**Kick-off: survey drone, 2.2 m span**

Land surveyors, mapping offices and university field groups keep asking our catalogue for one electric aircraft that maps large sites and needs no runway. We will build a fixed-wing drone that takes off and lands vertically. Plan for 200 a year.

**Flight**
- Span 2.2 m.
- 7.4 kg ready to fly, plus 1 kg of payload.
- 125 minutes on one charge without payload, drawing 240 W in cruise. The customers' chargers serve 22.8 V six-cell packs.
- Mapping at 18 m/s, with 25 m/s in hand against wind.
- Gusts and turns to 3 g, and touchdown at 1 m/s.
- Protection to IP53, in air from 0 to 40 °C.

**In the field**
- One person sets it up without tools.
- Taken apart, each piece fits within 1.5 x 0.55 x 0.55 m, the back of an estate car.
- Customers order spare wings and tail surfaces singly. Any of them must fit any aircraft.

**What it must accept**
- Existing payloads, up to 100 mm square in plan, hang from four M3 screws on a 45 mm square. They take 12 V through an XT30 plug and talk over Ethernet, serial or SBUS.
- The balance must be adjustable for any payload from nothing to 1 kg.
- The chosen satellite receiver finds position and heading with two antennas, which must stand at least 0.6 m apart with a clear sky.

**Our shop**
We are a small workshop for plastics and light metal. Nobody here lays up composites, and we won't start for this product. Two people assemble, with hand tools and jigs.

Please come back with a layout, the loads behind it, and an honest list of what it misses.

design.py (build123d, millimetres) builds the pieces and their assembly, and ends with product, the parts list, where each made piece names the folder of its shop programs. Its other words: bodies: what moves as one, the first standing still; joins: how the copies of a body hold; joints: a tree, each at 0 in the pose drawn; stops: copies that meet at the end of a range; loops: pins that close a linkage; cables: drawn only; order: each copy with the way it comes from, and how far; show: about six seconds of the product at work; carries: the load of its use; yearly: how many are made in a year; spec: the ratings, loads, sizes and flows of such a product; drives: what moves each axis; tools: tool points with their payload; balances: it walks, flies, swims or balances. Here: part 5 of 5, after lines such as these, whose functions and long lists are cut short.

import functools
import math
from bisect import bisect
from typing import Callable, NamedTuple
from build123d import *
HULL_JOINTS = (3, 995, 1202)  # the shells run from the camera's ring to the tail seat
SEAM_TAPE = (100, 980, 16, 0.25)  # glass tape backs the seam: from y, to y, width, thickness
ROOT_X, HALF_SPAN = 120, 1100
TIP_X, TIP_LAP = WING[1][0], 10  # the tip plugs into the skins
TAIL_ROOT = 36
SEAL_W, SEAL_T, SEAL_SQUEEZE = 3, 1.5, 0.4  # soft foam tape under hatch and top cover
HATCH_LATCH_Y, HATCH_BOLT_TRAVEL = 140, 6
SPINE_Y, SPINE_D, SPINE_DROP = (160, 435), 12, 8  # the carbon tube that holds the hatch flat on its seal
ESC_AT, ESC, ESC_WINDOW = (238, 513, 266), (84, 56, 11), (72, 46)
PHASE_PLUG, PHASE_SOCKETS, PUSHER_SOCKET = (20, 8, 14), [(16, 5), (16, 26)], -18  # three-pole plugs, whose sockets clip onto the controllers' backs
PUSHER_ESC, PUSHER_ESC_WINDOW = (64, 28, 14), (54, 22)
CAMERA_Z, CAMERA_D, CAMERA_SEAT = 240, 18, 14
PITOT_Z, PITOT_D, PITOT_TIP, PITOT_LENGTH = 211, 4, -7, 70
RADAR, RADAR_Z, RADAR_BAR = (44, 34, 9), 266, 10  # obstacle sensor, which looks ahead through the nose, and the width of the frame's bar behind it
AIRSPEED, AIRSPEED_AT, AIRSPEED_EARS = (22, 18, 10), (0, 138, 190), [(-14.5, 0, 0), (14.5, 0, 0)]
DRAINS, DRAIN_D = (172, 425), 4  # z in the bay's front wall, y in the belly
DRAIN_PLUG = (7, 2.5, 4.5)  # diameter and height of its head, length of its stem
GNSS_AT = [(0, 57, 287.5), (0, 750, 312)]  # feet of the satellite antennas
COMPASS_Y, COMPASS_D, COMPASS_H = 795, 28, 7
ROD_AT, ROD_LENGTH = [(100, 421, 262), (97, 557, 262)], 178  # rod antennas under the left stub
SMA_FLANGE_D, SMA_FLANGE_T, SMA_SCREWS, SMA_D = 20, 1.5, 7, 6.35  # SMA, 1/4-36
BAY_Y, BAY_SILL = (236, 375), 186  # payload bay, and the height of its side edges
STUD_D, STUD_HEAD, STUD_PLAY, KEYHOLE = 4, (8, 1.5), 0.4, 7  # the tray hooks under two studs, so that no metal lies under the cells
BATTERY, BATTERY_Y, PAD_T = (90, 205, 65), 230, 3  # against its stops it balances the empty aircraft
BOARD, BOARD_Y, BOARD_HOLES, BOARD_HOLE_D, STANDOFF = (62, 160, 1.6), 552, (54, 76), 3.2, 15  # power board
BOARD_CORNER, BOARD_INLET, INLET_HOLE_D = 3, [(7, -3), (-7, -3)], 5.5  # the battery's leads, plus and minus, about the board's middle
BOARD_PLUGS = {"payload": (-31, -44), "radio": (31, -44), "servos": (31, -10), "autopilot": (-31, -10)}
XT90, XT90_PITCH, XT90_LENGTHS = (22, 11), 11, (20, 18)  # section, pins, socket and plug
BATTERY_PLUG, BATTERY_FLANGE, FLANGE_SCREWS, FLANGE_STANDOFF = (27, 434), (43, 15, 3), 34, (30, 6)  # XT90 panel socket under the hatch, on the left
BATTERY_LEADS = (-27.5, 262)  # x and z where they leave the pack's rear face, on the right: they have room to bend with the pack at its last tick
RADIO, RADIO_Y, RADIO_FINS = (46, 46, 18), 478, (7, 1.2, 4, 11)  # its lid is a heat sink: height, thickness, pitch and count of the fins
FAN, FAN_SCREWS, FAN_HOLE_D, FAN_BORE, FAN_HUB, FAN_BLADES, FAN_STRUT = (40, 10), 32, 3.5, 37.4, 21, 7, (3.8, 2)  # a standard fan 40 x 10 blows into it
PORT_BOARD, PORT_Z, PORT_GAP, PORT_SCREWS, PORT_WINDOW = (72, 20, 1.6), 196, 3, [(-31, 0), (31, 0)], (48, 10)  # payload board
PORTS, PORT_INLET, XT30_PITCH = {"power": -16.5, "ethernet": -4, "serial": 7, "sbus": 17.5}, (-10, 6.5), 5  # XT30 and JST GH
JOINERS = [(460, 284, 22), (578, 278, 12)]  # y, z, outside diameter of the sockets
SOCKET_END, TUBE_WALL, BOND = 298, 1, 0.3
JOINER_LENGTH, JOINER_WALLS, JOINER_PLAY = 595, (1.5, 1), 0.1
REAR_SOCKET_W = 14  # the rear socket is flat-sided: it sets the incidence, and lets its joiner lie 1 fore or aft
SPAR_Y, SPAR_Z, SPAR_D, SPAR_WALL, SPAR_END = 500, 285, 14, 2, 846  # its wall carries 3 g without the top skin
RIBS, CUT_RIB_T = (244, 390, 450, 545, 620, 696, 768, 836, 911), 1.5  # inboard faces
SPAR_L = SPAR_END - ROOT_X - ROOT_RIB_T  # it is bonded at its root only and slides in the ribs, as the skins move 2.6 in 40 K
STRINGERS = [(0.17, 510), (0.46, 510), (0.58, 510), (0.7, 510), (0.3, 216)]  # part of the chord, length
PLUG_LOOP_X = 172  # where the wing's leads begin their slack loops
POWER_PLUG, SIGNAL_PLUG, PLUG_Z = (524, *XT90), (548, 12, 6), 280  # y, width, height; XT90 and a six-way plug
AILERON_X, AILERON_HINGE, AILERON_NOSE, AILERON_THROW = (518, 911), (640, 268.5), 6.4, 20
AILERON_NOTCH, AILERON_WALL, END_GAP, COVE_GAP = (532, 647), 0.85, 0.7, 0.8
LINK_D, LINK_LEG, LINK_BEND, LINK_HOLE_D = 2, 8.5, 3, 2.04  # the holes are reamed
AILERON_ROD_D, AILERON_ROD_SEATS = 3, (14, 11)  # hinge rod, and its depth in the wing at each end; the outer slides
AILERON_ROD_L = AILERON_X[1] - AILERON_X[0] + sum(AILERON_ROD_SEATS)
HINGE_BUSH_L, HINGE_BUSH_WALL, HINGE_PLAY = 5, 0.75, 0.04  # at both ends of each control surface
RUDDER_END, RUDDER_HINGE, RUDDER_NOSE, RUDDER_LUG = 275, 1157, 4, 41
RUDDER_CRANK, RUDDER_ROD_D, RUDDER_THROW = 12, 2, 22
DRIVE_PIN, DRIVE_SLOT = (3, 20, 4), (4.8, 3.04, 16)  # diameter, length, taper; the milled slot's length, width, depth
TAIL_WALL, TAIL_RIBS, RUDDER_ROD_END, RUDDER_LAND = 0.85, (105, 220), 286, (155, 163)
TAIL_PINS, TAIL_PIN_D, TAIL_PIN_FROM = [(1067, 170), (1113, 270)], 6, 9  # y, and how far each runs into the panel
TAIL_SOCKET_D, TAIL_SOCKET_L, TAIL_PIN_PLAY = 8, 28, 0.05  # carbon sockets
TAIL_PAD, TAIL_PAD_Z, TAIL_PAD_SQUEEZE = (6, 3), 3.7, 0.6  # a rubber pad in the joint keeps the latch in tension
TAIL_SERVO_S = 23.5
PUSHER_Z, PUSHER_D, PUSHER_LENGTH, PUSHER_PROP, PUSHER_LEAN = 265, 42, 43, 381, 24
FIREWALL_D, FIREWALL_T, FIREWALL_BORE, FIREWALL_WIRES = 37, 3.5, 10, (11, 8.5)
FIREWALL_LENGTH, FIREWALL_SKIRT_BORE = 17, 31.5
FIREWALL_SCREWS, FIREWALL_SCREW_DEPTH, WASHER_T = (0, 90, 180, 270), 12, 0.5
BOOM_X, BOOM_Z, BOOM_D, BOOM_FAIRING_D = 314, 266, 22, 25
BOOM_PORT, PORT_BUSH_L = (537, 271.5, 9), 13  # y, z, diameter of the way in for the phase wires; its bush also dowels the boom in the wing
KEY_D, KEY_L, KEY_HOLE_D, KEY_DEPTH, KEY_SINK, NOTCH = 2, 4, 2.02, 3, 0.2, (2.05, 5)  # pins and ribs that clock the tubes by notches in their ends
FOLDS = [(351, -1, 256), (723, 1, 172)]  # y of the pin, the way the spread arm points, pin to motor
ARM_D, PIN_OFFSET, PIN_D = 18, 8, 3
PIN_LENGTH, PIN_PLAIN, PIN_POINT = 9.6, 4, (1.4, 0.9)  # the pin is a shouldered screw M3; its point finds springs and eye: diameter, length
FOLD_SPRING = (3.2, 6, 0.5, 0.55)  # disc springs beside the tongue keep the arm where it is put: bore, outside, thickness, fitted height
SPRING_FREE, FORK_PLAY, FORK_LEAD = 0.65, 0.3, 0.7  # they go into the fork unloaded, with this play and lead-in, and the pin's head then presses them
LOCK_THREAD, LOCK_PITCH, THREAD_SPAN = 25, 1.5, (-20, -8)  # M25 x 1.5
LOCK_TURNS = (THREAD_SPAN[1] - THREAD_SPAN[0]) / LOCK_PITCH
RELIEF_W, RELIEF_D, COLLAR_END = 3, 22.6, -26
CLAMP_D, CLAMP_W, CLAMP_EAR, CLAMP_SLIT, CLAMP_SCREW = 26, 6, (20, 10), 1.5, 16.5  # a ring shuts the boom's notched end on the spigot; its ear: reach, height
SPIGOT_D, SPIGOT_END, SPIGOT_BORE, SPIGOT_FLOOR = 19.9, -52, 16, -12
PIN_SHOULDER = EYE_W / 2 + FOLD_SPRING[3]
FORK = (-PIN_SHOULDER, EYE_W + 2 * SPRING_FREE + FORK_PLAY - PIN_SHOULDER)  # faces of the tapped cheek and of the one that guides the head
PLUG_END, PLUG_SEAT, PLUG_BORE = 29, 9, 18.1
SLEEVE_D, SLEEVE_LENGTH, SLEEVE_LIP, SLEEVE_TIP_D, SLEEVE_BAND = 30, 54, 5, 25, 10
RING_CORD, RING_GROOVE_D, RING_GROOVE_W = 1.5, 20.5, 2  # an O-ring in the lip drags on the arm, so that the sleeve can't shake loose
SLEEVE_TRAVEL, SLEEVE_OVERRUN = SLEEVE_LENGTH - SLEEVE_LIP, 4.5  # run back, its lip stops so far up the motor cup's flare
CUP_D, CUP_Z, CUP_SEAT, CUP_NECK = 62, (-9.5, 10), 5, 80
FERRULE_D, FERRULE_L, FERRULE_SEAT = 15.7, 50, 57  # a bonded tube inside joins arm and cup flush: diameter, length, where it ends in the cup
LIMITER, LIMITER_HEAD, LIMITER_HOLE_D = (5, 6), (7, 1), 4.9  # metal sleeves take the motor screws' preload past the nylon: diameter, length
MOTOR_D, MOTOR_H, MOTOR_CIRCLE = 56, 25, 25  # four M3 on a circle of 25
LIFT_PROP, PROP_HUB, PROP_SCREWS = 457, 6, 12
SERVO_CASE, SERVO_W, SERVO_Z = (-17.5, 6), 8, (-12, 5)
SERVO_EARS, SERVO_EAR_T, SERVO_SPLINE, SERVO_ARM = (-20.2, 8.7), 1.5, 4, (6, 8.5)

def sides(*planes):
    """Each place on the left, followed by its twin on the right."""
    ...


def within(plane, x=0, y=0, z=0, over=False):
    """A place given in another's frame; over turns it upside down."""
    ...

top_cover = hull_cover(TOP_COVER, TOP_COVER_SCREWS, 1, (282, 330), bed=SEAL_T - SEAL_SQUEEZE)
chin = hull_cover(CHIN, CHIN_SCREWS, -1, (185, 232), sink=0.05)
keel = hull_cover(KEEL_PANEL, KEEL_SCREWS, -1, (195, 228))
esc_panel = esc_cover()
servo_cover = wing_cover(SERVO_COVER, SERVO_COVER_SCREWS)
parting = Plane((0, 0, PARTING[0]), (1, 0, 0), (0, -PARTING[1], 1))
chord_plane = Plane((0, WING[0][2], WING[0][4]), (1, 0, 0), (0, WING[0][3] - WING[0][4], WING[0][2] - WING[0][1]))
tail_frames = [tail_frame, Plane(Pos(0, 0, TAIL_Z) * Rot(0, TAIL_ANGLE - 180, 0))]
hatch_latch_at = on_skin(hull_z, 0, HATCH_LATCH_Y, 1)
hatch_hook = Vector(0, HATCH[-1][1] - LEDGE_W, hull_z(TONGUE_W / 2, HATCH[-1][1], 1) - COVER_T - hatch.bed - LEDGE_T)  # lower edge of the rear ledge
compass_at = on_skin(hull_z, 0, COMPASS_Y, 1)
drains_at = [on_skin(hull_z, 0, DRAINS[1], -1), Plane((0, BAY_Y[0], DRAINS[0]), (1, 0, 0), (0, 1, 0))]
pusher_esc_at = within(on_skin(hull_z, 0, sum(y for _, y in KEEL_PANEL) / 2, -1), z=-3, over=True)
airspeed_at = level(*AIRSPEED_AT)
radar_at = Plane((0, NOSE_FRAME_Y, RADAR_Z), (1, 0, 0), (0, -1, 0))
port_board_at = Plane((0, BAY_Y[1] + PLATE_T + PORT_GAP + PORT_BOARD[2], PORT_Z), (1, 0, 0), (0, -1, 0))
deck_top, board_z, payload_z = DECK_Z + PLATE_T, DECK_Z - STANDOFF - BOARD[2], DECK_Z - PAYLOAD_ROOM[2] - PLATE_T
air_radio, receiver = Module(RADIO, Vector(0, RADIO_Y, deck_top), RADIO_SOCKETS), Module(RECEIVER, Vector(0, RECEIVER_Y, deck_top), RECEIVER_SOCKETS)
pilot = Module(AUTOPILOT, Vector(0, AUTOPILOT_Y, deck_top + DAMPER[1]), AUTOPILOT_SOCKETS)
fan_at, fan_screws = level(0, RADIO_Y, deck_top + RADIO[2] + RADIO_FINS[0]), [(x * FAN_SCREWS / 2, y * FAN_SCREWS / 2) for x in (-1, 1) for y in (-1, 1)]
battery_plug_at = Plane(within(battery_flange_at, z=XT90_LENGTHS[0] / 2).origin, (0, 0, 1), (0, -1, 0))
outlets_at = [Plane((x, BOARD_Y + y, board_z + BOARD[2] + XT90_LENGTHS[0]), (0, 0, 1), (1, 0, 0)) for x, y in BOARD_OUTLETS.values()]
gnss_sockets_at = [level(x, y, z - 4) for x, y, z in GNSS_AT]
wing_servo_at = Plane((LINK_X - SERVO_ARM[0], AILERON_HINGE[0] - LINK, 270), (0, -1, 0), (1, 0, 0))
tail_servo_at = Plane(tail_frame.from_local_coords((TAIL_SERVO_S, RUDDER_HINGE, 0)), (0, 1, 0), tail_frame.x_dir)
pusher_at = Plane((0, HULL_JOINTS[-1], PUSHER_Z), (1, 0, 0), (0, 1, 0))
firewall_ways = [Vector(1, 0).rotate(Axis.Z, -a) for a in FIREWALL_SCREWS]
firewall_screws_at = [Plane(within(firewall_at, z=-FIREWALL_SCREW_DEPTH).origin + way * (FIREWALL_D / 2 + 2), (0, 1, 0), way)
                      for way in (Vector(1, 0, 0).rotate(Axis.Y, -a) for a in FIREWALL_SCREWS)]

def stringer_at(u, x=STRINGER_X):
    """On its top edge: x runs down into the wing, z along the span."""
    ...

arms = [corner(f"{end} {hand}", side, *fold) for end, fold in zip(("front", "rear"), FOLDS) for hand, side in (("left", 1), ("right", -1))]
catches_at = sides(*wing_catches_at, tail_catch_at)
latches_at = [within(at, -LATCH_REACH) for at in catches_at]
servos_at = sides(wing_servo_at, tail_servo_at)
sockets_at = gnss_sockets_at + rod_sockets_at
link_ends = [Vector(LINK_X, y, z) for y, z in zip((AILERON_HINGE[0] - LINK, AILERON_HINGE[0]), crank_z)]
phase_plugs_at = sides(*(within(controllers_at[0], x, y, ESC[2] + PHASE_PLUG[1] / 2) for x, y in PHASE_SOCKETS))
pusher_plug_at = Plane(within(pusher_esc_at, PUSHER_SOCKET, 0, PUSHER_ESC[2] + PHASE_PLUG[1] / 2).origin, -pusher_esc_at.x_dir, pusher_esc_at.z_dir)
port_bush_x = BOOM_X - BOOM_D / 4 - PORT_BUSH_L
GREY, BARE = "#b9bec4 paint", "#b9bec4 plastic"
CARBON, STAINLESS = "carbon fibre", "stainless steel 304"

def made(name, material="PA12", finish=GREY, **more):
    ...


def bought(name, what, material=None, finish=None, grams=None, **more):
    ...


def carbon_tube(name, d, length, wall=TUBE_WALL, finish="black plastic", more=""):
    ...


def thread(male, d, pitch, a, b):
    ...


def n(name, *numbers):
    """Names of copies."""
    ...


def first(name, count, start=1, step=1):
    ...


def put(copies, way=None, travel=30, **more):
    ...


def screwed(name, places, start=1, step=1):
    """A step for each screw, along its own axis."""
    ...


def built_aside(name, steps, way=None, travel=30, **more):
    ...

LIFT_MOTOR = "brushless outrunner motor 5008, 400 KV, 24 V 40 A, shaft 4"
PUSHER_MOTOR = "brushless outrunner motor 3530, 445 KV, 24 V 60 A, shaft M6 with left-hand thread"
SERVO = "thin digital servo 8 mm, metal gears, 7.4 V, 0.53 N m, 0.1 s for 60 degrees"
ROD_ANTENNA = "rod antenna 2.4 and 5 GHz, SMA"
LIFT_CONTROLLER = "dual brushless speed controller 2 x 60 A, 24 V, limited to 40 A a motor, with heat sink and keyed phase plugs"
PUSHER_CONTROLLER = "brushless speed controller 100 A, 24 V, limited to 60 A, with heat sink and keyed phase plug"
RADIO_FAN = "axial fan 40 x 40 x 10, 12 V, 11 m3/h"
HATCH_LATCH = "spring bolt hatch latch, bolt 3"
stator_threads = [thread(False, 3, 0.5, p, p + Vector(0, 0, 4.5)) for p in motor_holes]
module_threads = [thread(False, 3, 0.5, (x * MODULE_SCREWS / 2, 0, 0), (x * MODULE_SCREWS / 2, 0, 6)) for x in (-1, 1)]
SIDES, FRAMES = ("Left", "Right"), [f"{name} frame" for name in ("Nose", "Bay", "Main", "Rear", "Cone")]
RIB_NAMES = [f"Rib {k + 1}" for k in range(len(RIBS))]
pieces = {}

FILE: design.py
for entry in (
    *(made(name, "ABS") for name in ("Upper shell", "Lower shell", *(f"{side} {name} skin" for side in SIDES for name in ("upper", "lower")))),
    *(made(name, "ABS", BARE) for name in (*FRAMES, "Side frame", *RIB_NAMES, "Rear spar", "Long stringer", "Short stringer", "Nose tube")),
    *(made(name, finish=BARE) for name in ("Battery seat", "Middle tray seat", "Rear tray seat")),
    *(made(name) for name in ("Nose bracket", "Hatch coaming", "Back coaming", "Keel coaming", "Bay roof", "Landing cradle", "Tail seat", "Fin",
                              "Battery hatch", "Top cover", "Chin panel", "Keel panel", "Ruddervator")),
    made("Motor cup", "PA6-GF30", BARE),
    *(made(f"{side} {name}") for side in SIDES for name in (
        "root stub", "root rib", "boom frame", "controller frame", "servo frame", "wing tip", "aileron", "controller panel", "servo cover", "tail panel")),
    *(made(name, "phenolic laminate", "black plastic") for name in ("Battery tray", "Avionics tray", "Payload plate", "Bay wall", "Horn", "Heat break")),
    made("Root gasket", "foam", "black rubber"),
    made("Landing bow", "aluminium 7075-T6"),
    made("Pushrod", "spring steel", "zinc steel"),
    made("Power board", "FR4", "green"), made("Payload board", "FR4", "green"),
    made("Firewall", "aluminium 6061-T6", "black anodised", threads=[
        thread(False, 2.5, 0.45, *(way * d / 2 - Vector(0, 0, FIREWALL_SCREW_DEPTH) for d in (FIREWALL_D, FIREWALL_SKIRT_BORE))) for way in firewall_ways]),
    made("Hinge socket", "aluminium 7075-T6", "#6c6f75 anodised", threads=[
        thread(True, LOCK_THREAD, LOCK_PITCH, (0, 0, THREAD_SPAN[1]), (0, 0, THREAD_SPAN[0])),
        thread(False, PIN_D, 0.5, (PIN_OFFSET, FORK[0], 0), (PIN_OFFSET, PIN_SHOULDER - PIN_LENGTH - 1, 0))]),
    made("Hinge pin", "stainless steel 303", "stainless steel", threads=[thread(True, PIN_D, 0.5, (0, 0, -PIN_LENGTH), (0, 0, -PIN_PLAIN))]),
    made("Boom clamp", "aluminium 6061-T6", "#85878c anodised", threads=[
        thread(False, 3, 0.5, *((CLAMP_SCREW, -y / 2, CLAMP_W / 2) for y in (CLAMP_SLIT, CLAMP_EAR[1])))]),
    made("Hinge plug", "aluminium 7075-T6", "aluminium"),
    made("Lock sleeve", "aluminium 6061-T6", "#85878c anodised", threads=[thread(False, LOCK_THREAD, LOCK_PITCH, (0, 0, 0), (0, 0, THREAD_SPAN[1] - THREAD_SPAN[0]))]),
    *(carbon_tube(f"{name} carry tube", d, 2 * ROOT_X) for name, (_, _, d) in zip(("Main", "Rear"), JOINERS)),
    carbon_tube("Main wing socket", JOINERS[0][2], SOCKET_END - ROOT_X),
    bought("Rear wing socket", f"carbon fibre box tube {REAR_SOCKET_W} x {JOINERS[1][2]} x {TUBE_WALL}, {SOCKET_END - ROOT_X} long", CARBON, "black plastic", 12.5),
    *(carbon_tube(f"{name} joiner", d - 2 * TUBE_WALL, JOINER_LENGTH, wall, more=f", ground {JOINER_PLAY:g} under size, chamfered")
      for name, (_, _, d), wall in zip(("Main", "Rear"), JOINERS, JOINER_WALLS)),
    *(carbon_tube(f"{name} arm tube", ARM_D, reach - CUP_NECK - PLUG_SEAT, finish=GREY, more=", notched") for name, (_, _, reach) in zip(("Front", "Rear"), FOLDS)),
    *(carbon_tube(f"{name} tail spar", TAIL_PIN_D, end - TAIL_PIN_FROM, more=f", ground {TAIL_PIN_PLAY:g} under size, chamfered") for name, (_, end) in zip(("Front", "Rear"), TAIL_PINS)),
    carbon_tube("Tail socket", TAIL_SOCKET_D, TAIL_SOCKET_L), bought("Tail pad", "FOOT {}x{}".format(*TAIL_PAD)),
    carbon_tube("Ferrule", FERRULE_D, FERRULE_L),
    *(bought(f"{side} seam tape", f"woven glass tape {SEAM_TAPE[2]} x {SEAM_TAPE[3]}, laid in adhesive", "glass fibre", "white plastic", 6) for side in SIDES),
    carbon_tube("Spar", SPAR_D, SPAR_L, SPAR_WALL), carbon_tube("Hatch spine", SPINE_D, SPINE_Y[1] - SPINE_Y[0]),
    carbon_tube("Boom", BOOM_D, FOLDS[1][0] - FOLDS[0][0] + 2 * COLLAR_END, more=", notched and cross-drilled"),
    bought("Hinge rod", f"ground carbon fibre rod {RUDDER_ROD_D}, {RUDDER_ROD_END - TAIL_ROOT} long", CARBON, "black plastic", 1.2),
    bought("Aileron rod", f"ground carbon fibre rod {AILERON_ROD_D}, {AILERON_ROD_L} long", CARBON, "black plastic", 4.6),
    *(bought(f"{name} bush", f"plain bush {d} x {d + 2 * HINGE_BUSH_WALL} x {HINGE_BUSH_L}, dry-running plastic", "PA6", "grey plastic", 0.06)
      for name, d in (("Aileron", AILERON_ROD_D), ("Ruddervator", RUDDER_ROD_D))),
    bought("Sleeve ring", f"ORING {ARM_D}x{RING_CORD}"), bought("Clamp screw", "ISO7380 M3x10", STAINLESS, "stainless steel"),
    bought("Motor screw sleeve", "headed compression limiter for M3, knurled, {} x {} long, head {} x {}".format(*LIMITER, *LIMITER_HEAD), "aluminium 2024", "aluminium", 0.25),
    *(bought(f"{name} key", f"ISO2338 {KEY_D}x{KEY_L}", STAINLESS, "stainless steel") for name in ("Socket", "Plug")),
    bought("Fold spring", f"disc spring 6 x 3.2 x 0.5, free height {SPRING_FREE}, 440 N at {FOLD_SPRING[3]}", "stainless spring steel 301", "stainless steel", 0.08),
    *(bought(f"{name} screw", "TAPPING 2.2x6.5", finish="stainless steel") for name in (
        "Top cover", "Keel", "Antenna", "Latch", "Catch", "Panel", "Servo cover", "Servo", "Camera", "Airspeed sensor", "Lift controller", "Pusher controller")),
    bought("Chin screw", "TAPPING 2.2x6.5", STAINLESS, "blackened steel"),
    *(bought(f"{name} screw", "TAPPING 2.9x9.5", STAINLESS, "blackened steel") for name in ("Battery tray", "Avionics tray")),
    *(bought(f"{name} screw", "ISO7380 M3x8", STAINLESS, "blackened steel") for name in ("Payload", "Socket")),
    *(bought(f"{name} insert", "INSERT M3x6") for name in ("Payload", "Socket")),
    bought("Payload nut", "broaching nut M3 for laminate, knurled shank, for a hole of 4.2", STAINLESS, "stainless steel", 0.3, threads=[thread(False, 3, 0.5, (0, 0, -1.5), (0, 0, 1.5))]),
    *(bought(f"{name} screw", "ISO7380 M3x6", finish="stainless steel") for name in ("Standoff", "Board", "Module", "Obstacle sensor")),
    *(bought(f"{name} screw", "ISO7380 M3x10", STAINLESS, "blackened steel") for name in ("Motor", "Pusher", "Port")),
    bought("Propeller screw", "ISO7380 M3x12", STAINLESS, "blackened steel"),
    bought("Drain plug", f"rubber plug for a hole of {DRAIN_D}, head {DRAIN_PLUG[0]}", "silicone", "black rubber", 0.2),
    bought("Power port", "XT30 board socket", "PA6", "yellow plastic", 1),
    *(bought(f"{name} port", f"JST GH board socket, {poles} poles, top entry", "PA6", "white plastic", 0.2) for name, poles in (("Ethernet", 4), ("Serial", 6), ("SBUS", 3))),
    bought("Port nut", "ISO4032 M3", finish="stainless steel"), bought("Spacer", "nylon spacer 6 x 3.2 x 3", "PA6", "black plastic", 0.1),
    bought("Bow screw", "ISO7380 M4x20", STAINLESS, "stainless steel"),
    bought("Bow washer", "ISO7089 M4", finish="stainless steel"), bought("Bow nut", "ISO10511 M4", finish="stainless steel"),
    bought("Firewall screw", "ISO7380 M2.5x6", finish="stainless steel"), bought("Firewall washer", "ISO7089 M2.5", finish="stainless steel"),
    bought("Arm screw", "servo arm screw M2 x 4", STAINLESS, "stainless steel", 0.2, threads=[thread(True, 2, 0.4, (0, 0, 0), (0, 0, -4))]),
    bought("Standoff", f"hexagon standoff M3 x {STANDOFF}, female-female, 5.5 across flats", "aluminium", "aluminium", 0.8, threads=[thread(False, 3, 0.5, (0, 0, 0), (0, 0, STANDOFF))]),
    bought("Socket standoff", f"hexagon standoff M3 x {FLANGE_STANDOFF[0]}, male-female, 5.5 across flats", "aluminium", "aluminium", 2.1, threads=[
        thread(True, 3, 0.5, (0, 0, -FLANGE_STANDOFF[1]), (0, 0, 0)), thread(False, 3, 0.5, (0, 0, FLANGE_STANDOFF[0]), (0, 0, FLANGE_STANDOFF[0] - FLANGE_STANDOFF[1]))]),
    *(bought(f"{name} seal", f"self-adhesive soft foam sealing tape {SEAL_W} x {SEAL_T}, 14 kPa at 25 % squeeze", "foam", "black rubber", 0.5) for name in ("Hatch", "Top cover")),
    *(bought(f"{name} bush", "nylon cable bush 9.4 x 8.4 x 5.5", "PA6", "black plastic", 0.1) for name in ("Socket", "Plug")),
    bought("Firewall bush", "nylon cable bush 8.4 x 7.4 x 5.5", "PA6", "black plastic", 0.1),
    bought("Boom bush", "nylon cable bush 8.9 x 8 x 13", "PA6", "black plastic", 0.2),
    bought("Keeper", f"push-on retainer for wire {LINK_D}, zinc plated", "spring steel", "zinc steel", 0.05),
    bought("Latch", "draw latch 40 x 15, wire bail, 200 N", STAINLESS, "stainless steel", 5.4),
    bought("Catch", "catch plate for draw latch 40", STAINLESS, "stainless steel", 1.1),
    bought("Hatch latch", HATCH_LATCH, "PA6", "black plastic", 2.5), bought("Hatch bolt", HATCH_LATCH, STAINLESS, "stainless steel", 2.2),
    bought("Lift stator", LIFT_MOTOR, "aluminium 7075", "black anodised", 16, threads=stator_threads),
    bought("Lift windings", LIFT_MOTOR, "copper on silicon steel", "copper", 66),
    bought("Lift bearing", LIFT_MOTOR, "steel", "steel", 1),
    bought("Lift bell", LIFT_MOTOR, "aluminium 7075", "aluminium", 18,
           threads=[thread(False, 3, 0.5, (x * PROP_SCREWS / 2, 0, MOTOR_H), (x * PROP_SCREWS / 2, 0, MOTOR_H - 5)) for x in (-1, 1)]),
    bought("Magnet ring", LIFT_MOTOR, "steel and NdFeB", "black anodised", 33),
    bought("Pusher stator", PUSHER_MOTOR, "aluminium 7075", "black anodised", 22, threads=stator_threads),
    bought("Pusher windings", PUSHER_MOTOR, "copper on silicon steel", "copper", 125),
    bought("Pusher bearing", PUSHER_MOTOR, "steel", "steel", 2.7),
    bought("Pusher bell", PUSHER_MOTOR, "aluminium and steel", "black anodised", 95, threads=[thread(True, 6, 1, (0, 0, PUSHER_LENGTH + 18), (0, 0, PUSHER_LENGTH + 6))]),
    bought("Spinner nut", "spinner nut M6, left-hand thread", "aluminium", "black anodised", 4, threads=[thread(False, 6, 1, (0, 0, 0), (0, 0, 10))]),
    bought("Clockwise propeller", "carbon propeller 18 x 6.5 inch, clockwise", CARBON, "#1d1d1f plastic", 32),
    bought("Anticlockwise propeller", "carbon propeller 18 x 6.5 inch, anticlockwise", CARBON, "#1d1d1f plastic", 32),
    bought("Propeller cap", "propeller cover plate 22, for two M3 at 12", "aluminium", "black anodised", 3.5),
    bought("Pusher propeller", "pusher propeller 15 x 10 inch", "PA6-GF30", "#1d1d1f plastic", 40),
    bought("Servo", SERVO, "aluminium", "black anodised", 8.5),
    bought("Servo output", SERVO, "steel", "steel", 0.7, threads=[thread(False, 2, 0.4, (0, 0, SERVO_ARM[1] - 0.2), (0, 0, SERVO_ARM[1] - 5))]),
    bought("Aileron arm", "servo arm 10.5, splined", "aluminium", "black anodised", 0.5),
    bought("Ruddervator arm", f"servo arm {RUDDER_CRANK} with tapered drive pin {DRIVE_PIN[0]}, splined", "aluminium", "black anodised", 1),
    bought("Lift controller", LIFT_CONTROLLER, "aluminium", "aluminium", 85),
    bought("Pusher controller", PUSHER_CONTROLLER, "aluminium", "aluminium", 60),
    *(bought(f"{name} {half}", unit, "PA6", "yellow plastic", 3) for name, unit in (("Phase", LIFT_CONTROLLER), ("Pusher", PUSHER_CONTROLLER)) for half in ("socket", "plug")),
    bought("Battery", "lithium pouch battery pack 6S high voltage, 22.8 V 22 Ah 25C, with handle, balance lead, protection and thermistor", "lithium polymer", "#2b2d31 plastic", 2300),
    bought("Battery pad", "hook-and-loop pad, self-adhesive", "foam", "black rubber", 6),
    bought("Battery strap", "hook-and-loop strap 25 wide", "fabric", "black rubber", 8, flexible=True),
    *(bought(f"Battery {half}", "XT90 anti-spark connector pair with panel flange, 90 A, 120 A for a minute", "PA6", "yellow plastic", 8) for half in ("plug", "socket")),
    *(bought(f"Outlet {half}", "XT90 connector pair with board pins, 90 A", "PA6", "yellow plastic", 7) for half in ("plug", "socket")),
    *(bought(f"Power {half}", "XT90 connector pair, 90 A", "PA6", "yellow plastic", 7) for half in ("plug", "socket")),
    *(bought(f"Signal {half}", "six-way locking connector pair, 3 A", "PA6", "black plastic", 1.5) for half in ("plug", "socket")),
    bought("Autopilot", "autopilot module with two inertial units and barometer, 5 V 2.5 W", "aluminium", "#3a3d42 anodised", 70),
    bought("Damper", "gel damping pad 10 x 5, self-adhesive", "silicone", "blue rubber", 0.4),
    bought("Air radio", "air radio module 2.4 and 5 GHz with heat sink and fan outlet, four antenna ports, 12 V 8 W", "aluminium", "black anodised", 88, threads=[
        *module_threads, *(thread(False, 3, 0.5, (*at, RADIO[2] + RADIO_FINS[0]), (*at, RADIO[2])) for at in fan_screws)]),
    bought("Fan frame", RADIO_FAN, "PBT-GF30", "black plastic", 9.9), bought("Fan rotor", RADIO_FAN, "PBT-GF30 on a steel ring magnet", "dark grey plastic", 6.8),
    bought("Fan guard", "finger guard for fan 40", "steel", "nickel", 3.5), bought("Fan screw", "ISO7380 M3x16", finish="stainless steel"),
    bought("RTK receiver", "dual-antenna RTK receiver module, 5 V 1 W", "aluminium", "black anodised", 35, threads=module_threads),
    bought("Nose camera", "4K camera module with card recorder, 12 V 2 W", "aluminium", "black anodised", 22),
    bought("Pitot tube", "pitot-static tube 4 x 70", STAINLESS, "stainless steel", 5),
    bought("Airspeed sensor", "differential pressure airspeed sensor module, 5 V", "ABS", "black plastic", 6),
    bought("Obstacle sensor", "radar obstacle sensor module, 12 m, 5 V 1 W", "ABS", "black plastic", 18, threads=module_threads),
    bought("Compass", "magnetometer puck 28, 5 V", "ABS", GREY, 6),
    bought("Antenna socket", "SMA flange socket", "brass", "nickel", 5, threads=[thread(True, SMA_D, 0.706, (0, 0, 11), (0, 0, 4))]),
    bought("Satellite antenna", "helical GNSS antenna 27.5 x 59, SMA", "PC", "#1d1d1f plastic", 19, threads=[thread(False, SMA_D, 0.706, (0, 0, 0), (0, 0, 8))]),
    bought("Rod antenna plug", ROD_ANTENNA, "brass", "nickel", 5, threads=[thread(False, SMA_D, 0.706, (0, 0, 5), (0, 0, 11))]),
    bought("Rod antenna", ROD_ANTENNA, "ABS", "#1d1d1f plastic", 11),
):
    pieces.update(entry)

UP, DOWN, AFT, AHEAD = (0, 0, 1), (0, 0, -1), (0, 1, 0), (0, -1, 0)
# Wings, tail panels and hatch come off by hand once their latches are open; here they and the shut draw latches count as airframe
bodies = {"airframe": [], "hatch bolt": n("Hatch bolt"), "fan": n("Fan rotor"), "pusher": n("Pusher bell") + n("Pusher propeller") + n("Spinner nut")}
joints = [
    {"name": "hatch bolt", "type": "slide", "on": "airframe", "moves": "hatch bolt", "at": within(hatch_latch_at, z=-5.5).origin, "axis": -hatch_latch_at.x_dir,
     "range": [0, HATCH_BOLT_TRAVEL], "holds_by": ["Hatch bolt-1", "Hatch latch-1"]},
    {"name": "fan", "type": "hinge", "on": "airframe", "moves": "fan", "at": fan_at.origin, "axis": UP},
    {"name": "pusher", "type": "hinge", "on": "airframe", "moves": "pusher", "at": pusher_at.origin, "axis": AHEAD}]
drives = [{"joint": "pusher", "by": ["Pusher stator-1", "Pusher bell-1"], "rated": 0.6, "peak": 1.26, "speed": 58800}]  # 0.021 N m/A at 29 and 60 A, 9,800 rpm unloaded

SEATS = ("Battery seat", "Middle tray seat", "Rear tray seat", "Keel coaming", "Landing cradle", "Bay roof")
joins = [[f"{a}-1", f"{b}-1", "glue"] for a, b in (
    *((name, shell) for shell in ("Lower shell", "Upper shell") for name in (*FRAMES, "Nose bracket", "Tail seat", "Left seam tape", "Right seam tape")),
    *((name, "Lower shell") for name in SEATS), *((name, "Upper shell") for name in ("Hatch coaming", "Back coaming", "Left root stub", "Right root stub")),
    *((f"{name} carry tube", f"{side} root stub") for name in ("Main", "Rear") for side in SIDES),
    ("Fin", "Tail seat"), ("Bay wall", "Landing cradle"), ("Bay roof", "Bay frame"), ("Pitot tube", "Chin panel"), ("Compass", "Back coaming"),
    ("Hatch latch", "Battery hatch"), ("Battery pad", "Battery tray"), ("Hatch spine", "Battery hatch"), ("Hatch seal", "Hatch coaming"),
    ("Top cover seal", "Back coaming"), ("Firewall bush", "Firewall"))]
joins += [[frame, other, "glue"] for frame in first("Side frame", 2) for other in ("Upper shell-1", "Bay roof-1")]
joins += [[damper, other, "glue"] for damper in first("Damper", 4) for other in ("Avionics tray-1", "Autopilot-1")]
joins += [["Antenna socket-1", "Nose bracket-1", "glue"], ["Antenna socket-2", "Back coaming-1", "glue"]]  # the two that face the rain are bedded in sealant
joins += [[insert, "Bay roof-1", "press"] for insert in first("Payload insert", 4)]  # knurled and melted in
joins += [[insert, "Landing cradle-1", "press"] for insert in first("Socket insert", 2)]  # likewise
joins += [[nut, "Payload plate-1", "press"] for nut in first("Payload nut", 4)]  # their knurls cut into the laminate
joins += [[socket, "Power board-1", "solder"] for socket in first("Outlet socket", 3)]
ports = [f"{name} port-1" for name in ("Power", "Ethernet", "Serial", "SBUS")]
joins += [[port, "Payload board-1", "solder"] for port in ports]
joins += [["Drain plug-1", "Lower shell-1", "press"], ["Drain plug-2", "Bay frame-1", "press"]]  # pulled by hand after rain
joins += [[whip, plug, "press"] for whip, plug in zip(first("Rod antenna", 4), first("Rod antenna plug", 4))]  # bought as one
# The battery is lifted by its handle and stuck down again up to 80 further aft to balance a payload; here it has no joint
joins += [[strap, other, "tie"] for strap in first("Battery strap", 2) for other in ("Battery-1", "Battery tray-1")]
stops, loops, arm_steps = [], [], []

for k, arm in enumerate(arms, 1):
    tube = f"{'Front' if k < 3 else 'Rear'} arm tube-{(k - 1) % 2 + 1}"
    prop = f"{'Clockwise' if arm.hand < 0 else 'Anticlockwise'} propeller-{(k + 1) // 2}"
    socket, pin, plug, sleeve, ring, cup, socket_bush, plug_bush, socket_key, plug_key, clamp, ferrule, cap = (f"{name}-{k}" for name in (
        "Hinge socket", "Hinge pin", "Hinge plug", "Lock sleeve", "Sleeve ring", "Motor cup", "Socket bush", "Plug bush", "Socket key", "Plug key", "Boom clamp",
        "Ferrule", "Propeller cap"))
    fold_springs, limiters, boom_tube = first("Fold spring", 2, 2 * k - 1), first("Motor screw sleeve", 4, 4 * k - 3), f"Boom-{(k - 1) % 2 + 1}"
    stator = n("Lift stator", k) + n("Lift windings", k) + first("Lift bearing", 2, 2 * k - 1)
    bell, out = n("Lift bell", k) + n("Magnet ring", k), arm.plug.z_dir
    motor_screws, prop_screws = first("Motor screw", 4, 4 * k - 3), first("Propeller screw", 2, 2 * k - 1)
    to_cup = FOLDS[(k - 1) // 2][2] - CUP_NECK + SLEEVE_OVERRUN - PLUG_END - SLEEVE_LENGTH
    fold, lock, rotor = (f"{arm.name} {what}" for what in ("arm", "sleeve", "rotor"))
    bodies.update({fold: [plug, plug_bush, plug_key, *fold_springs, tube, ferrule, cup, *limiters, *stator, *motor_screws],
                   lock: [sleeve, ring], rotor: [*bell, prop, cap, *prop_screws]})
    joints += [
        {"name": fold, "type": "hinge", "on": "airframe", "moves": fold, "at": arm.pin, "axis": (0, 0, arm.fold), "range": [0, 90], "holds_by": [fold_springs[0], socket]},
        # The sleeve slides from the motor cup to the thread, and is screwed the last 12 until its lip draws the plug onto the socket
        {"name": lock, "type": "turn-slide", "on": fold, "moves": lock, "at": within(arm.plug, z=PLUG_END).origin, "axis": -out,
         "range": {"slide": [-to_cup, SLEEVE_TRAVEL], "turn": [0, LOCK_TURNS * 360]}, "after": {fold: 90}, "holds_by": [ring, tube]},
        {"name": rotor, "type": "hinge", "on": fold, "moves": rotor, "at": arm.motor.origin, "axis": (0, 0, arm.hand), "after": {fold: 90}}]
    stops.append({"joint": fold, "at": 90, "between": [plug, socket]})
    drives.append({"joint": rotor, "by": [stator[0], bell[0]], "rated": 0.55, "peak": 0.96, "speed": 52800})  # 0.024 N m/A at 23 and 40 A, 8,800 rpm unloaded
    joins += [[socket, boom_tube, "glue"], [clamp, boom_tube, "clamp"], [pin, socket, "glue"], [tube, plug, "glue"], [ferrule, tube, "glue"], [ferrule, cup, "glue"],
              [socket_bush, socket, "glue"], [plug_bush, plug, "glue"], [socket_key, socket, "glue"], [plug_key, plug, "glue"],
              *([limiter, cup, "press"] for limiter in limiters)]
    # The disc springs lie greased in their cradles and go in with the tongue, unloaded. The pin is screwed in until the arm swings at 0.4 to 0.6 N m.
    arm_steps.append([
        put([clamp], arm.socket.z_dir, 10),
        *built_aside(f"{arm.name} knuckle", [put([socket]), put([socket_key], arm.socket.x_dir, 10), put([socket_bush], arm.socket.z_dir, 10)], arm.socket.z_dir, 30),
        put(n("Clamp screw", k), UP, 14),
        *built_aside(fold, [
            put([plug]), put([plug_key], arm.plug.x_dir, 10), put([plug_bush], out, 30), put([tube], out, 25),
            *built_aside(lock, [put([sleeve]), put([ring], out, 10)], out, 220),
            put([ferrule], out, 32), *built_aside(f"{arm.name} cup", [put([cup]), put(limiters, DOWN, 16)], out, 32),
            put(stator + bell, UP), put(motor_screws, DOWN, 16), put([prop], UP, 10), put([cap], UP, 10), put(prop_screws, UP, 16),
            *(put([spring], arm.socket.y_dir * way, 12) for spring, way in zip(fold_springs, (-1, 1)))], arm.socket.z_dir, 15),
        put([pin], arm.socket.y_dir, 20)])

wing_steps, tail_steps = [], []
for k, (side, sign) in enumerate(zip(SIDES, (1, -1)), 1):
    upper, lower, root, boom_frame, esc_frame, servo_frame, tip, stub, aileron, panel, cover, tail = (f"{side} {name}-1" for name in (
        "upper skin", "lower skin", "root rib", "boom frame", "controller frame", "servo frame", "wing tip", "root stub",
        "aileron", "controller panel", "servo cover", "tail panel"))
    cut_ribs, stringers = [f"{name}-{k}" for name in RIB_NAMES], first("Long stringer", 4, k, 2) + n("Short stringer", k)
    flap, crank, link, rudder, tail_crank = (f"{side.lower()} {what}" for what in ("aileron", "aileron servo", "pushrod", "ruddervator", "tail servo"))
    out, back, along, servo, tail_servo = (sign, 0, 0), (-sign, 0, 0), tail_frames[k - 1].x_dir, servos_at[k - 1], servos_at[k + 1]
    one, twos = lambda name, more=0: f"{name}-{k + more}", lambda name: first(name, 2, k, 2)
    flip = lambda p: (sign * p[0], p[1], p[2])
    ends = [tuple(end) for end in link_ends]
    # The tail servo's arm stays on the fuselage, and turns the ruddervator by a pin in a slot on the same axis
    bodies.update({flap: [aileron, one("Horn"), *twos("Aileron bush")], crank: [one("Servo output"), one("Aileron arm"), one("Arm screw")],
                   link: [one("Pushrod"), one("Keeper"), one("Keeper", 2)],
                   rudder: [one("Ruddervator"), *twos("Ruddervator bush")], tail_crank: [one("Servo output", 2), one("Ruddervator arm"), one("Arm screw", 2)]})
    joints += [
        {"name": crank, "type": "hinge", "on": "airframe", "moves": crank, "at": servo.origin, "axis": (1, 0, 0), "range": [-AILERON_THROW, AILERON_THROW]},
        {"name": link, "type": "hinge", "on": crank, "moves": link, "at": flip(ends[0]), "axis": (1, 0, 0)},
        {"name": flap, "type": "hinge", "on": "airframe", "moves": flap, "at": flip((AILERON_NOTCH[0], *AILERON_HINGE)), "axis": (1, 0, 0)},
        {"name": tail_crank, "type": "hinge", "on": "airframe", "moves": tail_crank, "at": tail_servo.origin, "axis": along * sign, "range": [-RUDDER_THROW, RUDDER_THROW]},
        {"name": rudder, "type": "hinge", "on": "airframe", "moves": rudder, "at": tail_servo.origin + along * (RUDDER_LUG - TAIL_SERVO_S), "axis": along * sign}]
    loops += [{"between": [link, flap], "at": flip(ends[1]), "axis": (1, 0, 0)},
              {"between": [rudder, tail_crank], "type": "slot", "along": AFT, "axis": along,
               "at": within(tail_servo, RUDDER_CRANK, 0, SERVO_ARM[1] + DRIVE_PIN[1] - DRIVE_PIN[2] - 2).origin}]
    drives += [{"joint": joint, "by": [one("Servo", more), one("Servo output", more)], "rated": 0.18, "peak": 0.53, "speed": 600} for joint, more in ((crank, 0), (tail_crank, 2))]
    joins += [[a, b, "glue"] for a, b in (
        *((part, skin) for skin in (upper, lower) for part in (root, boom_frame, tip, *cut_ribs, one("Rear spar"))),
        *((part, upper) for part in (lower, *stringers, one("Nose tube"))), (esc_frame, lower), (servo_frame, lower),
        *((one(socket), part) for socket in ("Main wing socket", "Rear wing socket") for part in (root, boom_frame)),
        (one("Spar"), root), (one("Boom"), boom_frame), (one("Boom bush"), boom_frame), (one("Horn"), aileron),
        (one("Aileron rod"), servo_frame), (one("Front tail spar"), tail), (one("Rear tail spar"), tail),
        *((bush, aileron) for bush in twos("Aileron bush")), *((bush, one("Ruddervator")) for bush in twos("Ruddervator bush")),
        *((part, "Tail seat-1") for part in (*twos("Tail socket"), one("Tail pad"))), (one("Hinge rod"), tail),
        *((one(part), stub) for part in ("Power socket", "Signal socket", "Root gasket")))]
    # The servo arms sit on splines, under their screws
    joins += [[a, b, "press"] for a, b in ((one("Keeper"), one("Pushrod")), (one("Keeper", 2), one("Pushrod")),
                                           (one("Aileron arm"), one("Servo output")), (one("Ruddervator arm"), one("Servo output", 2)))]
    wing_steps += [put([one("Root gasket")], out, 20)] + built_aside(f"{side.lower()} wing", [
        put([boom_frame]), put([one("Boom")], AHEAD, 330), put([one("Boom bush")], path=[[-sign * 19, 0, 0], [0, 0, -25]]), put([one("Spar")], out, 220),
        put(cut_ribs[:1], back, 130), put([root], back, 65), put([one("Main wing socket"), one("Rear wing socket")], back, 185),
        *(put([rib], out, SPAR_END + 5 - x) for rib, x in zip(cut_ribs[1:-1], RIBS[1:])), put([one("Rear spar")], AFT, 20), put(cut_ribs[-1:], out, 10),
        put([esc_frame, servo_frame], DOWN, 30),
        *(put([stringer], flip(tuple(-stringer_at(u).x_dir)), 12) for stringer, (u, _) in zip(stringers, STRINGERS)),
        put([one("Nose tube")], AHEAD, 15), put([lower], -chord_plane.z_dir, 35), put([upper], chord_plane.z_dir, 50),
        *built_aside(flap, [put([aileron]), put([one("Horn")], DOWN, 15), put([one("Aileron bush")], back, 25), put([one("Aileron bush", 2)], out, 10)], AFT, 25),
        put([one("Aileron rod")], out, TIP_X - AILERON_X[0] + 20), put([tip], out, 15),
        *built_aside(f"{side.lower()} controller", [
            put([panel]), put([one("Lift controller"), *twos("Phase socket"), *twos("Phase plug")], UP, 10), put(twos("Lift controller screw"), UP, 14)], DOWN),
        *screwed("Panel screw", sides(*esc_panel.seats())[k - 1::2], k, 2),
        *built_aside(crank, [put([cover]), put([one("Servo"), one("Servo output")], UP, 15), put(first("Servo screw", 2, 2 * k - 1), out, 12),
                             put([one("Aileron arm")], path=[[sign * 2.4, 0, 0], [0, 0, 20]]), put([one("Arm screw")], out, 10)], DOWN),
        *screwed("Servo cover screw", sides(*servo_cover.seats())[k - 1::2], k, 2),
        put([one("Pushrod")], out, 12), put([one("Keeper"), one("Keeper", 2)], path=[[-sign * 3.2, 0, 0], [0, 0, -10]]),
        *arm_steps[k - 1], *arm_steps[k + 1]], out, 190)
    tail_steps += [
        put([one("Servo", 2), one("Servo output", 2)], along), put(first("Servo screw", 2, 2 * k + 3), along, 20),
        put([one("Ruddervator arm")], along, 12), put([one("Arm screw", 2)], along, 12),
        put([*twos("Tail socket"), one("Tail pad")], along, 32),
        *built_aside(f"{side.lower()} tail", [
            put([tail]), put([one("Front tail spar"), one("Rear tail spar")], -along, 240),
            *built_aside(rudder, [put([one("Ruddervator")]), put([one("Ruddervator bush")], -along, 15), put([one("Ruddervator bush", 2)], along, 10)], AFT, 50),
            put([one("Hinge rod")], -along, 255)], along)]


def socket_steps(k):
    at = sockets_at[k - 1]
    antenna = n("Satellite antenna", k) if k < 3 else n("Rod antenna plug", k - 2) + n("Rod antenna", k - 2)
    return [put(n("Antenna socket", k), at.z_dir, 14), put(first("Antenna screw", 2, 2 * k - 1), at.z_dir, 14), put(antenna, at.z_dir, 12)]


# Machine screws, plain nuts and the folds' pins are set with threadlocker or retaining compound.
# Carry tubes, wing sockets and tail sockets cure on master mandrels, so that any wing or tail panel fits any fuselage.
# Spar and aileron rod are waxed but for their inboard 12, so that they bond there alone and the wing is free to grow and shrink along them.
# Keys and notches clock boom, hinge, arm and cup; each wing's two motor seats cure level on a jig.
# Each phase wire has a crimped contact, which passes hinge, boom and firewall and then latches into its plug.
# A bead of silicone sealant closes the notch over the pitot tube once the chin panel is on.
lift = parting.z_dir
order = [
    put(n("Lower shell")),
    *(put(n(name), lift, 110) for name in SEATS[:-1]), put(n("Bay wall"), UP, 110), put(n("Bay roof"), UP, 80),
    *built_aside("nose frame", [put(n("Nose frame")), put(n("Obstacle sensor"), AHEAD, 10), put(first("Obstacle sensor screw", 2), AFT, 10)], UP, 70),
    *(put(n(name), UP, 100) for name in FRAMES[1:]), put(first("Side frame", 2), UP, 60), put(n("Tail seat"), lift, 40),
    *built_aside("nose", [put(n("Nose bracket")), put(n("Nose camera"), AFT, 90), put(first("Camera screw", 2), AFT, 14)], lift, 60),
    put(n("Left seam tape") + n("Right seam tape"), lift, 90),
    *built_aside("upper shell", [put(n("Upper shell")), put(n("Hatch coaming"), DOWN, 90), put(n("Back coaming"), DOWN, 80)], lift, 90),
    put(n("Left root stub"), (1, 0, 0), 40), put(n("Right root stub"), (-1, 0, 0), 40),
    put(n("Main carry tube") + n("Rear carry tube"), (1, 0, 0), 245), put(n("Fin"), DOWN, 25),
    # The fuselage is now bonded. All that is screwed in comes out again by hatch, covers and bay, once its plugs are drawn.
    # The plugs are on the leads of wings, motors and battery, and are pushed home by hand; here they go in with their sockets
    *(put(n(f"{kind} socket", k) + n(f"{kind} plug", k), (sign, 0, 0), 25) for kind in ("Power", "Signal") for k, sign in ((1, 1), (2, -1))),
    put(first("Port screw", 2), AHEAD, 14), put(first("Spacer", 2), path=[[0, 10, 0], [0, 0, 130]]),
    *built_aside("payload board", [put(n("Payload board")), put(ports, AHEAD, 10)], path=[[0, 10, 0], [0, 0, 140]]), put(first("Port nut", 2), path=[[0, 8, 0], [0, 0, 130]]),
    put(n("Airspeed sensor"), UP, 125), put(first("Airspeed sensor screw", 2), UP, 125), put(n("Compass"), compass_at.z_dir, 10),
    put(first("Payload insert", 4), DOWN, 45), *built_aside("payload plate", [put(n("Payload plate")), put(first("Payload nut", 4), UP, 10)], DOWN, 50),
    put(first("Payload screw", 4), DOWN, 45), put(first("Socket insert", 2), UP, 120),
    put(n("Landing bow"), DOWN, 10), put(first("Bow screw", 4), DOWN, 25), put(first("Bow washer", 4), UP, 155), put(first("Bow nut", 4), UP, 155),
    *(put(n("Drain plug", k), at.z_dir, 10) for k, at in enumerate(drains_at, 1)),
    *built_aside("avionics", [  # on the bench, the battery socket's leads are soldered into the power board and its four plugs are made
        put(n("Avionics tray")), put(n("Air radio") + n("RTK receiver"), UP, 10), put(first("Module screw", 4), DOWN, 10),
        put(first("Standoff", 6), DOWN, 10), put(first("Standoff screw", 6), UP, 25),
        *built_aside("power board", [put(n("Power board")), *(put(n("Outlet socket", k) + n("Outlet plug", k), UP, 10) for k in (1, 2, 3))], DOWN, 30),
        put(first("Board screw", 6), DOWN, 10), put(n("Fan frame") + n("Fan rotor"), UP, 10), put(n("Fan guard"), UP, 10), put(first("Fan screw", 4), UP, 20),
        put(first("Damper", 4), UP, 25), put(n("Autopilot"), UP, 10)], path=[[0, 0, 20], [0, -275, 0], [0, 0, 115]]),
    put(first("Avionics tray screw", 5), UP, 115),
    # The payload board and the radio's front are now plugged through the open hatch, the autopilot and the receiver through the top cover's opening.
    put(n("Battery tray"), path=[[0, -KEYHOLE, 0], [0, 0, 6], [0, KEYHOLE, 0], [0, 0, 115]]),
    put(n("Battery tray screw") + first("Socket standoff", 2), UP, 120), put(n("Battery pad"), UP, 115),
    put(n("Battery socket") + n("Battery plug"), UP, 100), put(first("Socket screw", 2), UP, 85),
    *built_aside("chin", [put(n("Chin panel")), put(n("Pitot tube"), AHEAD, 45)], DOWN), *screwed("Chin screw", chin.seats()),
    *built_aside("keel", [put(n("Keel panel")), put(n("Pusher controller") + n("Pusher socket") + n("Pusher plug"), pusher_esc_at.z_dir, 10),
                          put(first("Pusher controller screw", 2), pusher_esc_at.z_dir, 14)], -pusher_esc_at.z_dir), *screwed("Keel screw", keel.seats()),
    *built_aside("pusher", [put(n("Firewall")), put(n("Heat break"), AFT, 10), put(n("Firewall bush"), AFT, 10),
                            put(n("Pusher stator") + n("Pusher windings") + first("Pusher bearing", 2) + n("Pusher bell"), AFT, 10),
                            put(first("Pusher screw", 4), AHEAD, 25)], AFT, 25),
    *screwed("Firewall washer", firewall_screws_at), *screwed("Firewall screw", firewall_screws_at), put(n("Top cover seal") + n("Hatch seal"), UP, 50), put(n("Top cover"), UP, 20),
    *screwed("Top cover screw", top_cover.seats()),
    *(step for k in range(1, 7) for step in socket_steps(k)),
    *(step for k, at in enumerate(catches_at, 1) for step in (put(n("Catch", k), at.z_dir, 25), put(first("Catch screw", 2, 2 * k - 1), at.z_dir, 25))),
    *tail_steps, put(n("Pusher propeller"), AFT, 22), put(n("Spinner nut"), AFT, 12),
    put(n("Main joiner") + n("Rear joiner"), (1, 0, 0), 425), *wing_steps,
    # The draw latches are screwed to wings and tail panels before these go on; being drawn shut, they come last here
    *(step for k, at in enumerate(latches_at, 1) for step in (put(n("Latch", k), path=[at.x_dir * 1.8, at.z_dir * 20]), put(first("Latch screw", 2, 2 * k - 1), at.z_dir, 20))),
    put(n("Battery"), path=[[0, 0, 10], [0, 70, 0], [0, 0, 105]]), put(first("Battery strap", 2), in_place="tied"),
    # The latch is bonded into the hatch on the bench, and its bolt drawn back as the hatch is shut; here it goes in first
    put(n("Hatch latch") + n("Hatch bolt"), path=[hatch_latch_at.x_dir * -10, [0, 0, 40]]),
    *built_aside("hatch", [put(n("Battery hatch")), put(n("Hatch spine"), DOWN, 15)],
                 path=[[0, -5, 0], [0, 0, 40]], turn={"at": hatch_hook, "axis": (-1, 0, 0), "angle": 3}),
]


def lead(d, colour, *corners, bend=3.3, arm=None):
    """A cable along straight runs, with bends of so many diameters; arm names the body that carries it from a corner on."""
    corners = [Vector(c) for c in corners]
    ways = [(b - a).normalized() for a, b in zip(corners, corners[1:])]
    points = [(0, corners[0], ways[0])]
    for k, (before, after) in enumerate(zip(ways, ways[1:]), 1):
        back = bend * d * math.tan(math.radians(before.get_angle(after)) / 2)
        points += [(k - 1, corners[k] - before * back, before), (k, corners[k] + after * back, after)] if back > 0.5 else [(k, corners[k], after)]
    points.append((len(ways) - 1, corners[-1], ways[-1]))
    body = lambda run: arm[0] if arm and run >= arm[1] else "airframe"
    return {"d": d, "finish": f"{colour} rubber", "through": [[body(run), at, way] for run, at, way in points]}


def paired(d, colour, *corners):
    """A cable on the left and its twin on the right."""
    return [lead(d, colour, *((side * x, y, z) for x, y, z in map(tuple, corners))) for side in (1, -1)]


def servo_leads(*corners):
    """Minus, plus and signal, one above the other, to a servo on each side."""
    return [wire for k, colour in enumerate(("black", "red", "white"), -1)
            for wire in paired(1.2, colour, *(Vector(c) + Vector(0, 0, 1.3 * k) for c in corners))]


def on_board(x, y):
    return Vector(x, BOARD_Y + y, board_z + BOARD[2] + 3)


def phases(arm, plug):
    """Three wires from their plug on the wing's controller through boom, hinge and arm to the windings."""
    side, way, (port_y, port_z, _) = arm.socket.x_dir.X, arm.socket.z_dir.Y, BOOM_PORT
    y, wires = port_y + 1.3 * way, []
    for k in (-1, 0, 1):
        stack, row = Vector(0, 0, 2.3 * k), arm.cup.y_dir * 2.3 * k
        start = [plug.from_local_coords((PHASE_PLUG[2] + out, 0, 0)) + Vector(0, 5 * k * way, 0) for out in (0, 10)]
        runs = [Vector(side * (port_bush_x - 3.5), y, port_z), Vector(side * (BOOM_X + 1), y, port_z),
                Vector(side * (BOOM_X + 4), y + 50 * way, BOOM_Z), arm.socket.from_local_coords((0, 0, SPIGOT_END - 20)),
                arm.socket.from_local_coords((0, 0, PIN_OFFSET)), arm.plug.from_local_coords((0, 0, PLUG_END))]
        end = [arm.cup.from_local_coords(p) for p in ((-CUP_NECK, 0, -1.5), (-23.5, 0, -1.5), (-23.5, 0, CUP_SEAT + 7))]
        wires.append(lead(2.2, "black", *start, *(p + stack for p in runs), (runs[-1] + end[0]) / 2 + (stack + row) * 0.8, *(p + row for p in end),
                          bend=4.4, arm=(f"{arm.name} arm", 6)))
    return wires


# Rails, all from the power board; pulling the battery plug cuts every drive.
#   22.8 V: battery, XT90, 8 AWG, shunt. Hover takes 55 A; the autopilot reads the shunt and holds the pack to 120 A, the pusher giving way first.
#   Each wing: 80 A fuse, XT90 at board and root, 10 AWG, dual controller that limits each motor to 40 A. Pusher: 60 A fuse, XT90, 12 AWG, limited to 60 A.
#   Four regulators, each on a fuse of its own ahead of the motors' fuses, so that no fault of a controller, a servo or the payload reaches autopilot or radio:
#   5 V, 3 A: autopilot, which feeds receiver, compass, airspeed and obstacle sensors.   7.4 V, 5 A: the autopilot's servo rail, on a 10 A plug.
#   12 V, 3 A: air radio, which also feeds its fan and the nose camera.   12 V, 3 A: the payload board's XT30 outlet.
# Lift motors: three 16 AWG phases each from their wing's controller. Pusher: three 14 AWG phases. All are plugged and sensorless, and have no brake.
# Autopilot outputs: a six-core lead to each wing (two throttles, aileron servo), a lead to each tail servo and to the pusher controller.
# Payload board: Ethernet to the air radio, serial and SBUS to the autopilot.
# Antennas: coaxial leads, four to the air radio and two to the RTK receiver.
# Cooling air comes in by the bay wall's vents, rises between the trays to the radio's fan, and leaves by the slots in the tail cone.
cables = [wire for arm, plug in zip(arms, phase_plugs_at) for wire in phases(arm, plug)]
at_esc, esc_end = pusher_esc_at.from_local_coords, PUSHER_ESC[0] / 2
socket_l, plug_l = XT90_LENGTHS
for k, (colour, way) in enumerate((("red", 1), ("black", -1))):
    pole, pad = XT90_PITCH / 2 * way, on_board(*BOARD_INLET[k])
    top, foot = (battery_plug_at.from_local_coords((out, -pole, 0)) for out in (plug_l, -socket_l))
    root = Vector(BATTERY_LEADS[0] + pole, BATTERY_Y + BATTERY[1] / 2, BATTERY_LEADS[1])
    cables += [lead(6.5, colour, root, root + (0, 25, 0), (root.X + 28, 398, top.Z + 22), top + (0, 0, 22), top),
               lead(6.5, colour, foot, (foot.X, foot.Y, 204.5), (pole, 488, 204.5), (pole, pad.Y - 12, 204.5), pad)]
    top, y, z = outlets_at[0].from_local_coords((plug_l, pole, 0)), POWER_PLUG[0] + pole, 256.5 - 3.5 * way
    cables += paired(5.5, colour, top, (top.X, top.Y, z), (top.X + 3, y, z), (70, y, PLUG_Z), (ROOT_X - socket_l, y, PLUG_Z))
    z = PLUG_Z + 3.85 + 2.85 * way  # the wing's leads lie in loops, which let their plugs be drawn out, and the controller's panel tip down to reach the phase plugs
    cables += paired(5.5, colour, (ROOT_X + plug_l, y, PLUG_Z), (PLUG_LOOP_X, y, PLUG_Z + 2 + 2 * way), (200, 515, z), (236, 515, z), (236, 551.5, z),
                     (201 - 6 * way, 551.5, z), (199, 530 - 8 * way, ESC_AT[2] + ESC[2] + 2.75))
    top = outlets_at[2].from_local_coords((plug_l, pole, 0))
    cables.append(lead(4.5, colour, top, (0, top.Y, 253.5 + 2.75 * way), (4 * way, 750, 240), at_esc((50, 4 * way, 7)), at_esc((esc_end, 4 * way, 7))))
for k in (-1, 0, 1):  # a hump of slack lets the keel panel down to reach the plug
    bundle = Vector(1.6 * k, 0, PUSHER_Z - FIREWALL_WIRES[0] - 1.9 + 2.8 * abs(k))
    start = [pusher_plug_at.from_local_coords((PHASE_PLUG[2] + out, 0, 0)) + Vector(5 * k, 0, 0) for out in (0, 10)]
    cables.append(lead(3, "black", *start, (3.5 * k, 895, 280), (3.5 * k, 930, 280), *(bundle + Vector(0, y, 0) for y in (965, HULL_JOINTS[-1] + 7))))
y, (payload, radio, servos, autopilot) = SIGNAL_PLUG[0], (on_board(*at) for at in BOARD_PLUGS.values())
(front_x, front_y, rod_z), (rear_x, rear_y, _) = ROD_AT
inlet, ethernet, serial, sbus = (port_board_at.from_local_coords(p) for p in ((*PORT_INLET, -6), *((PORTS[port], 0, -4) for port in ("ethernet", "serial", "sbus"))))
servo_foot = tail_servo_at.from_local_coords((-12, 0, SERVO_Z[0]))
servo_bend = servo_foot - tail_servo_at.z_dir * 8.2
fan_outlet, fan_run = fan_at.from_local_coords((FAN[0] / 2, 0, 0.7)), air_radio.run("fan", 6)
cables += [
    *paired(3.6, "grey", (ROOT_X - 12, y, PLUG_Z), (44, y, PLUG_Z), *pilot.run("left wing", 23)),
    *paired(2.4, "grey", (ROOT_X + 10, y - 3, PLUG_Z), (PLUG_LOOP_X + 2, y - 1, PLUG_Z - 3), (196, 561, 275), (274, 561, 275), (274, 545, 275), (226, 545, 275),
            (214, ESC_AT[1] + ESC[1] / 2, 273)),
    *servo_leads(*((x, y + aft, PLUG_Z + 1) for x, aft in ((ROOT_X + 10, 4), (174, 4), (196, 14), (274, 14), (292, 4), (340, 4), (340, 40), (378, 40), (378, 4), (484, 4))),
                 (490, 606, 271), (wing_servo_at.origin.X + SERVO_Z[0], 606, 271)),

    *servo_leads(servo_foot, servo_bend, (servo_bend.X + 1, 1040, servo_bend.Z), (12, 985, servo_bend.Z), (12, 600, 244), *pilot.run("left tail", 12)),
    lead(2, "grey", at_esc((esc_end, 9, 12)), at_esc((45, 9, 12)), (9, 750, 234), (9, 620, 231), (9, 592, 231), *pilot.run("pusher", 10)),
    *(lead(d, colour, at, (47 * side, at.Y, at.Z), *pilot.run(name, 26))
      for d, colour, at, side, name in ((3, "grey", autopilot, -1, "power"), (3.6, "red", servos, 1, "servo rail"))),
    lead(2.4, "red", radio, (46, radio.Y, radio.Z), (46, radio.Y, 218), *air_radio.run("power", 23)),
    *(lead(1.2, colour, *(p + (0, 0.65 * way, 0) for p in (fan_outlet, fan_outlet + (9, 0, 0), *fan_run))) for colour, way in (("red", 1), ("black", -1))),
    lead(2.4, "red", payload, (-46, payload.Y, payload.Z), (-44, 462, inlet.Z), (-22, 432, inlet.Z), (inlet.X, 408, inlet.Z), inlet),
    lead(3, "blue", ethernet, (ethernet.X, 404, PORT_Z), (-9, 424, PORT_Z), *air_radio.run("ethernet", 15)),
    lead(3, "grey", serial, (serial.X, 408, PORT_Z), (54, 410, PORT_Z), (54, 428, 228), (52, 500, 231), *pilot.run("serial", 27)),
    lead(2, "grey", sbus, (sbus.X, 403, PORT_Z), (59, 405, PORT_Z), (59, 424, 223), (56, 500, 223), *pilot.run("sbus", 33)),
    lead(2.4, "grey", *reversed(air_radio.run("telemetry", 15)), *pilot.run("telemetry", 17)),  # a loop, which leaves the autopilot free on its dampers
    lead(2.4, "grey", *reversed(receiver.run("data", 18)), (-34, 630, 222), *pilot.run("receiver", 14)),
    lead(2, "grey", within(compass_at, z=1 - COMPASS_H).origin, (0, COMPASS_Y, 272), (-8, 740, 268), (-8.5, 600, 244), *pilot.run("compass", 12)),
    lead(3, "blue", (0, CAMERA_SEAT + 22, CAMERA_Z), (0, 60, CAMERA_Z), (-52, 108, 231), (-54, 432, 224), *air_radio.run("camera", 18)),
    lead(2, "grey", within(radar_at, -RADAR[0] / 2, -10, 5).origin, within(radar_at, -40, -10, 5).origin, within(radar_at, -40, -10, -12).origin, (-55, 130, 236), (-60, 190, 234), (-60, 440, 234), (-44, 500, 234), *pilot.run("radar", 19)),
    lead(2, "grey", within(airspeed_at, y=AIRSPEED[1] / 2, z=5).origin, (0, 160, 195), (-22, 178, 197), (-58, 190, 205), (-64, 215, 224), (-64, 440, 229), (-46, 500, 223), *pilot.run("airspeed", 21)),
    lead(3, "clear", (0, PITOT_TIP + PITOT_LENGTH, PITOT_Z), (0, 85, PITOT_Z), (0, 110, 196), within(airspeed_at, y=-AIRSPEED[1] / 2, z=6).origin),  # hose for the total pressure
    lead(3, "clear", (PITOT_D / 2, 58, PITOT_Z), (7, 66, PITOT_Z), (7, 85, PITOT_Z), (7, 110, 196), within(airspeed_at, 7, -AIRSPEED[1] / 2, 6).origin),  # and the static
    *(lead(1.8, "brown", *((side * x, y, z) for x, y, z in ((front_x, front_y, rod_z + 7), (front_x, front_y, 277), (72, 442, 277), (56, 444.5, 258), (36, 444.5, 226))),
           *air_radio.run(name, 10.5)) for side, name in ((1, "antenna 2"), (-1, "antenna 3"))),
    *(lead(1.8, "brown", *((side * x, y, z) for x, y, z in ((rear_x, rear_y, rod_z + 7), (rear_x, rear_y, 276), (36, rear_y, 274), (33, 540, 244), (33, 466, 244), (33, 448, 228))),
           *air_radio.run(name, 7)) for side, name in ((1, "antenna 1"), (-1, "antenna 4"))),
    lead(1.8, "brown", within(gnss_sockets_at[0], z=-7).origin, (0, GNSS_AT[0][1], 256), (-36, 88, 250), (-56, 124, 245), (-60, 190, 244), (-60, 445, 244), (-38, 495, 244),
         (-38, 560, 238), *receiver.run("antenna 1", 13)),
    lead(1.8, "brown", within(gnss_sockets_at[1], z=-7).origin, (0, GNSS_AT[1][1], 285), (30, 712, 260), *receiver.run("antenna 2", 13))]

spread = {f"{arm.name} arm": 90 for arm in arms}
locked = {f"{arm.name} sleeve.{move}": value for arm in arms for move, value in (("slide", SLEEVE_TRAVEL), ("turn", LOCK_TURNS * 360))}
rotors = lambda turns: {f"{arm.name} rotor": 360 * turns for arm in arms}
surfaces = lambda roll, pitch: {"left aileron servo": roll, "right aileron servo": -roll, "left tail servo": pitch, "right tail servo": pitch}

product = {
    "name": "VTOL survey drone, 2.2 m span",
    "yearly": 200,
    "pieces": pieces, "bodies": bodies, "joins": joins, "joints": joints, "stops": stops, "loops": loops, "drives": drives, "cables": cables, "order": order,
    "tools": [{"on": "Payload plate-1", "at": [0, sum(BAY_Y) / 2, payload_z], "payload_kg": 1}],
    "carries": [{"on": ["Payload plate-1"], "newtons": 10}],
    "balances": True,
    "show": [
        {"move": spread, "seconds": 1.3},
        {"move": locked, "seconds": 0.7},
        {"move": {**rotors(4), "fan": 1440}, "seconds": 1.2, "steady": True},
        {"move": {**rotors(8), "fan": 2880, "pusher": 1440, **surfaces(AILERON_THROW, RUDDER_THROW)}, "seconds": 1.2, "steady": True},
        {"move": {**rotors(10), "fan": 4320, "pusher": 2880, **surfaces(-AILERON_THROW, -RUDDER_THROW)}, "seconds": 1.2, "steady": True},
        {"move": {"fan": 5400, "pusher": 3960, **surfaces(0, 0)}, "seconds": 0.8, "steady": True}],
    "spec": {"size": [2200, 1280, 460], "grams": 7400, "volts": 22.8, "watts": 240, "ip": 53, "run_hours": 2.08},
}
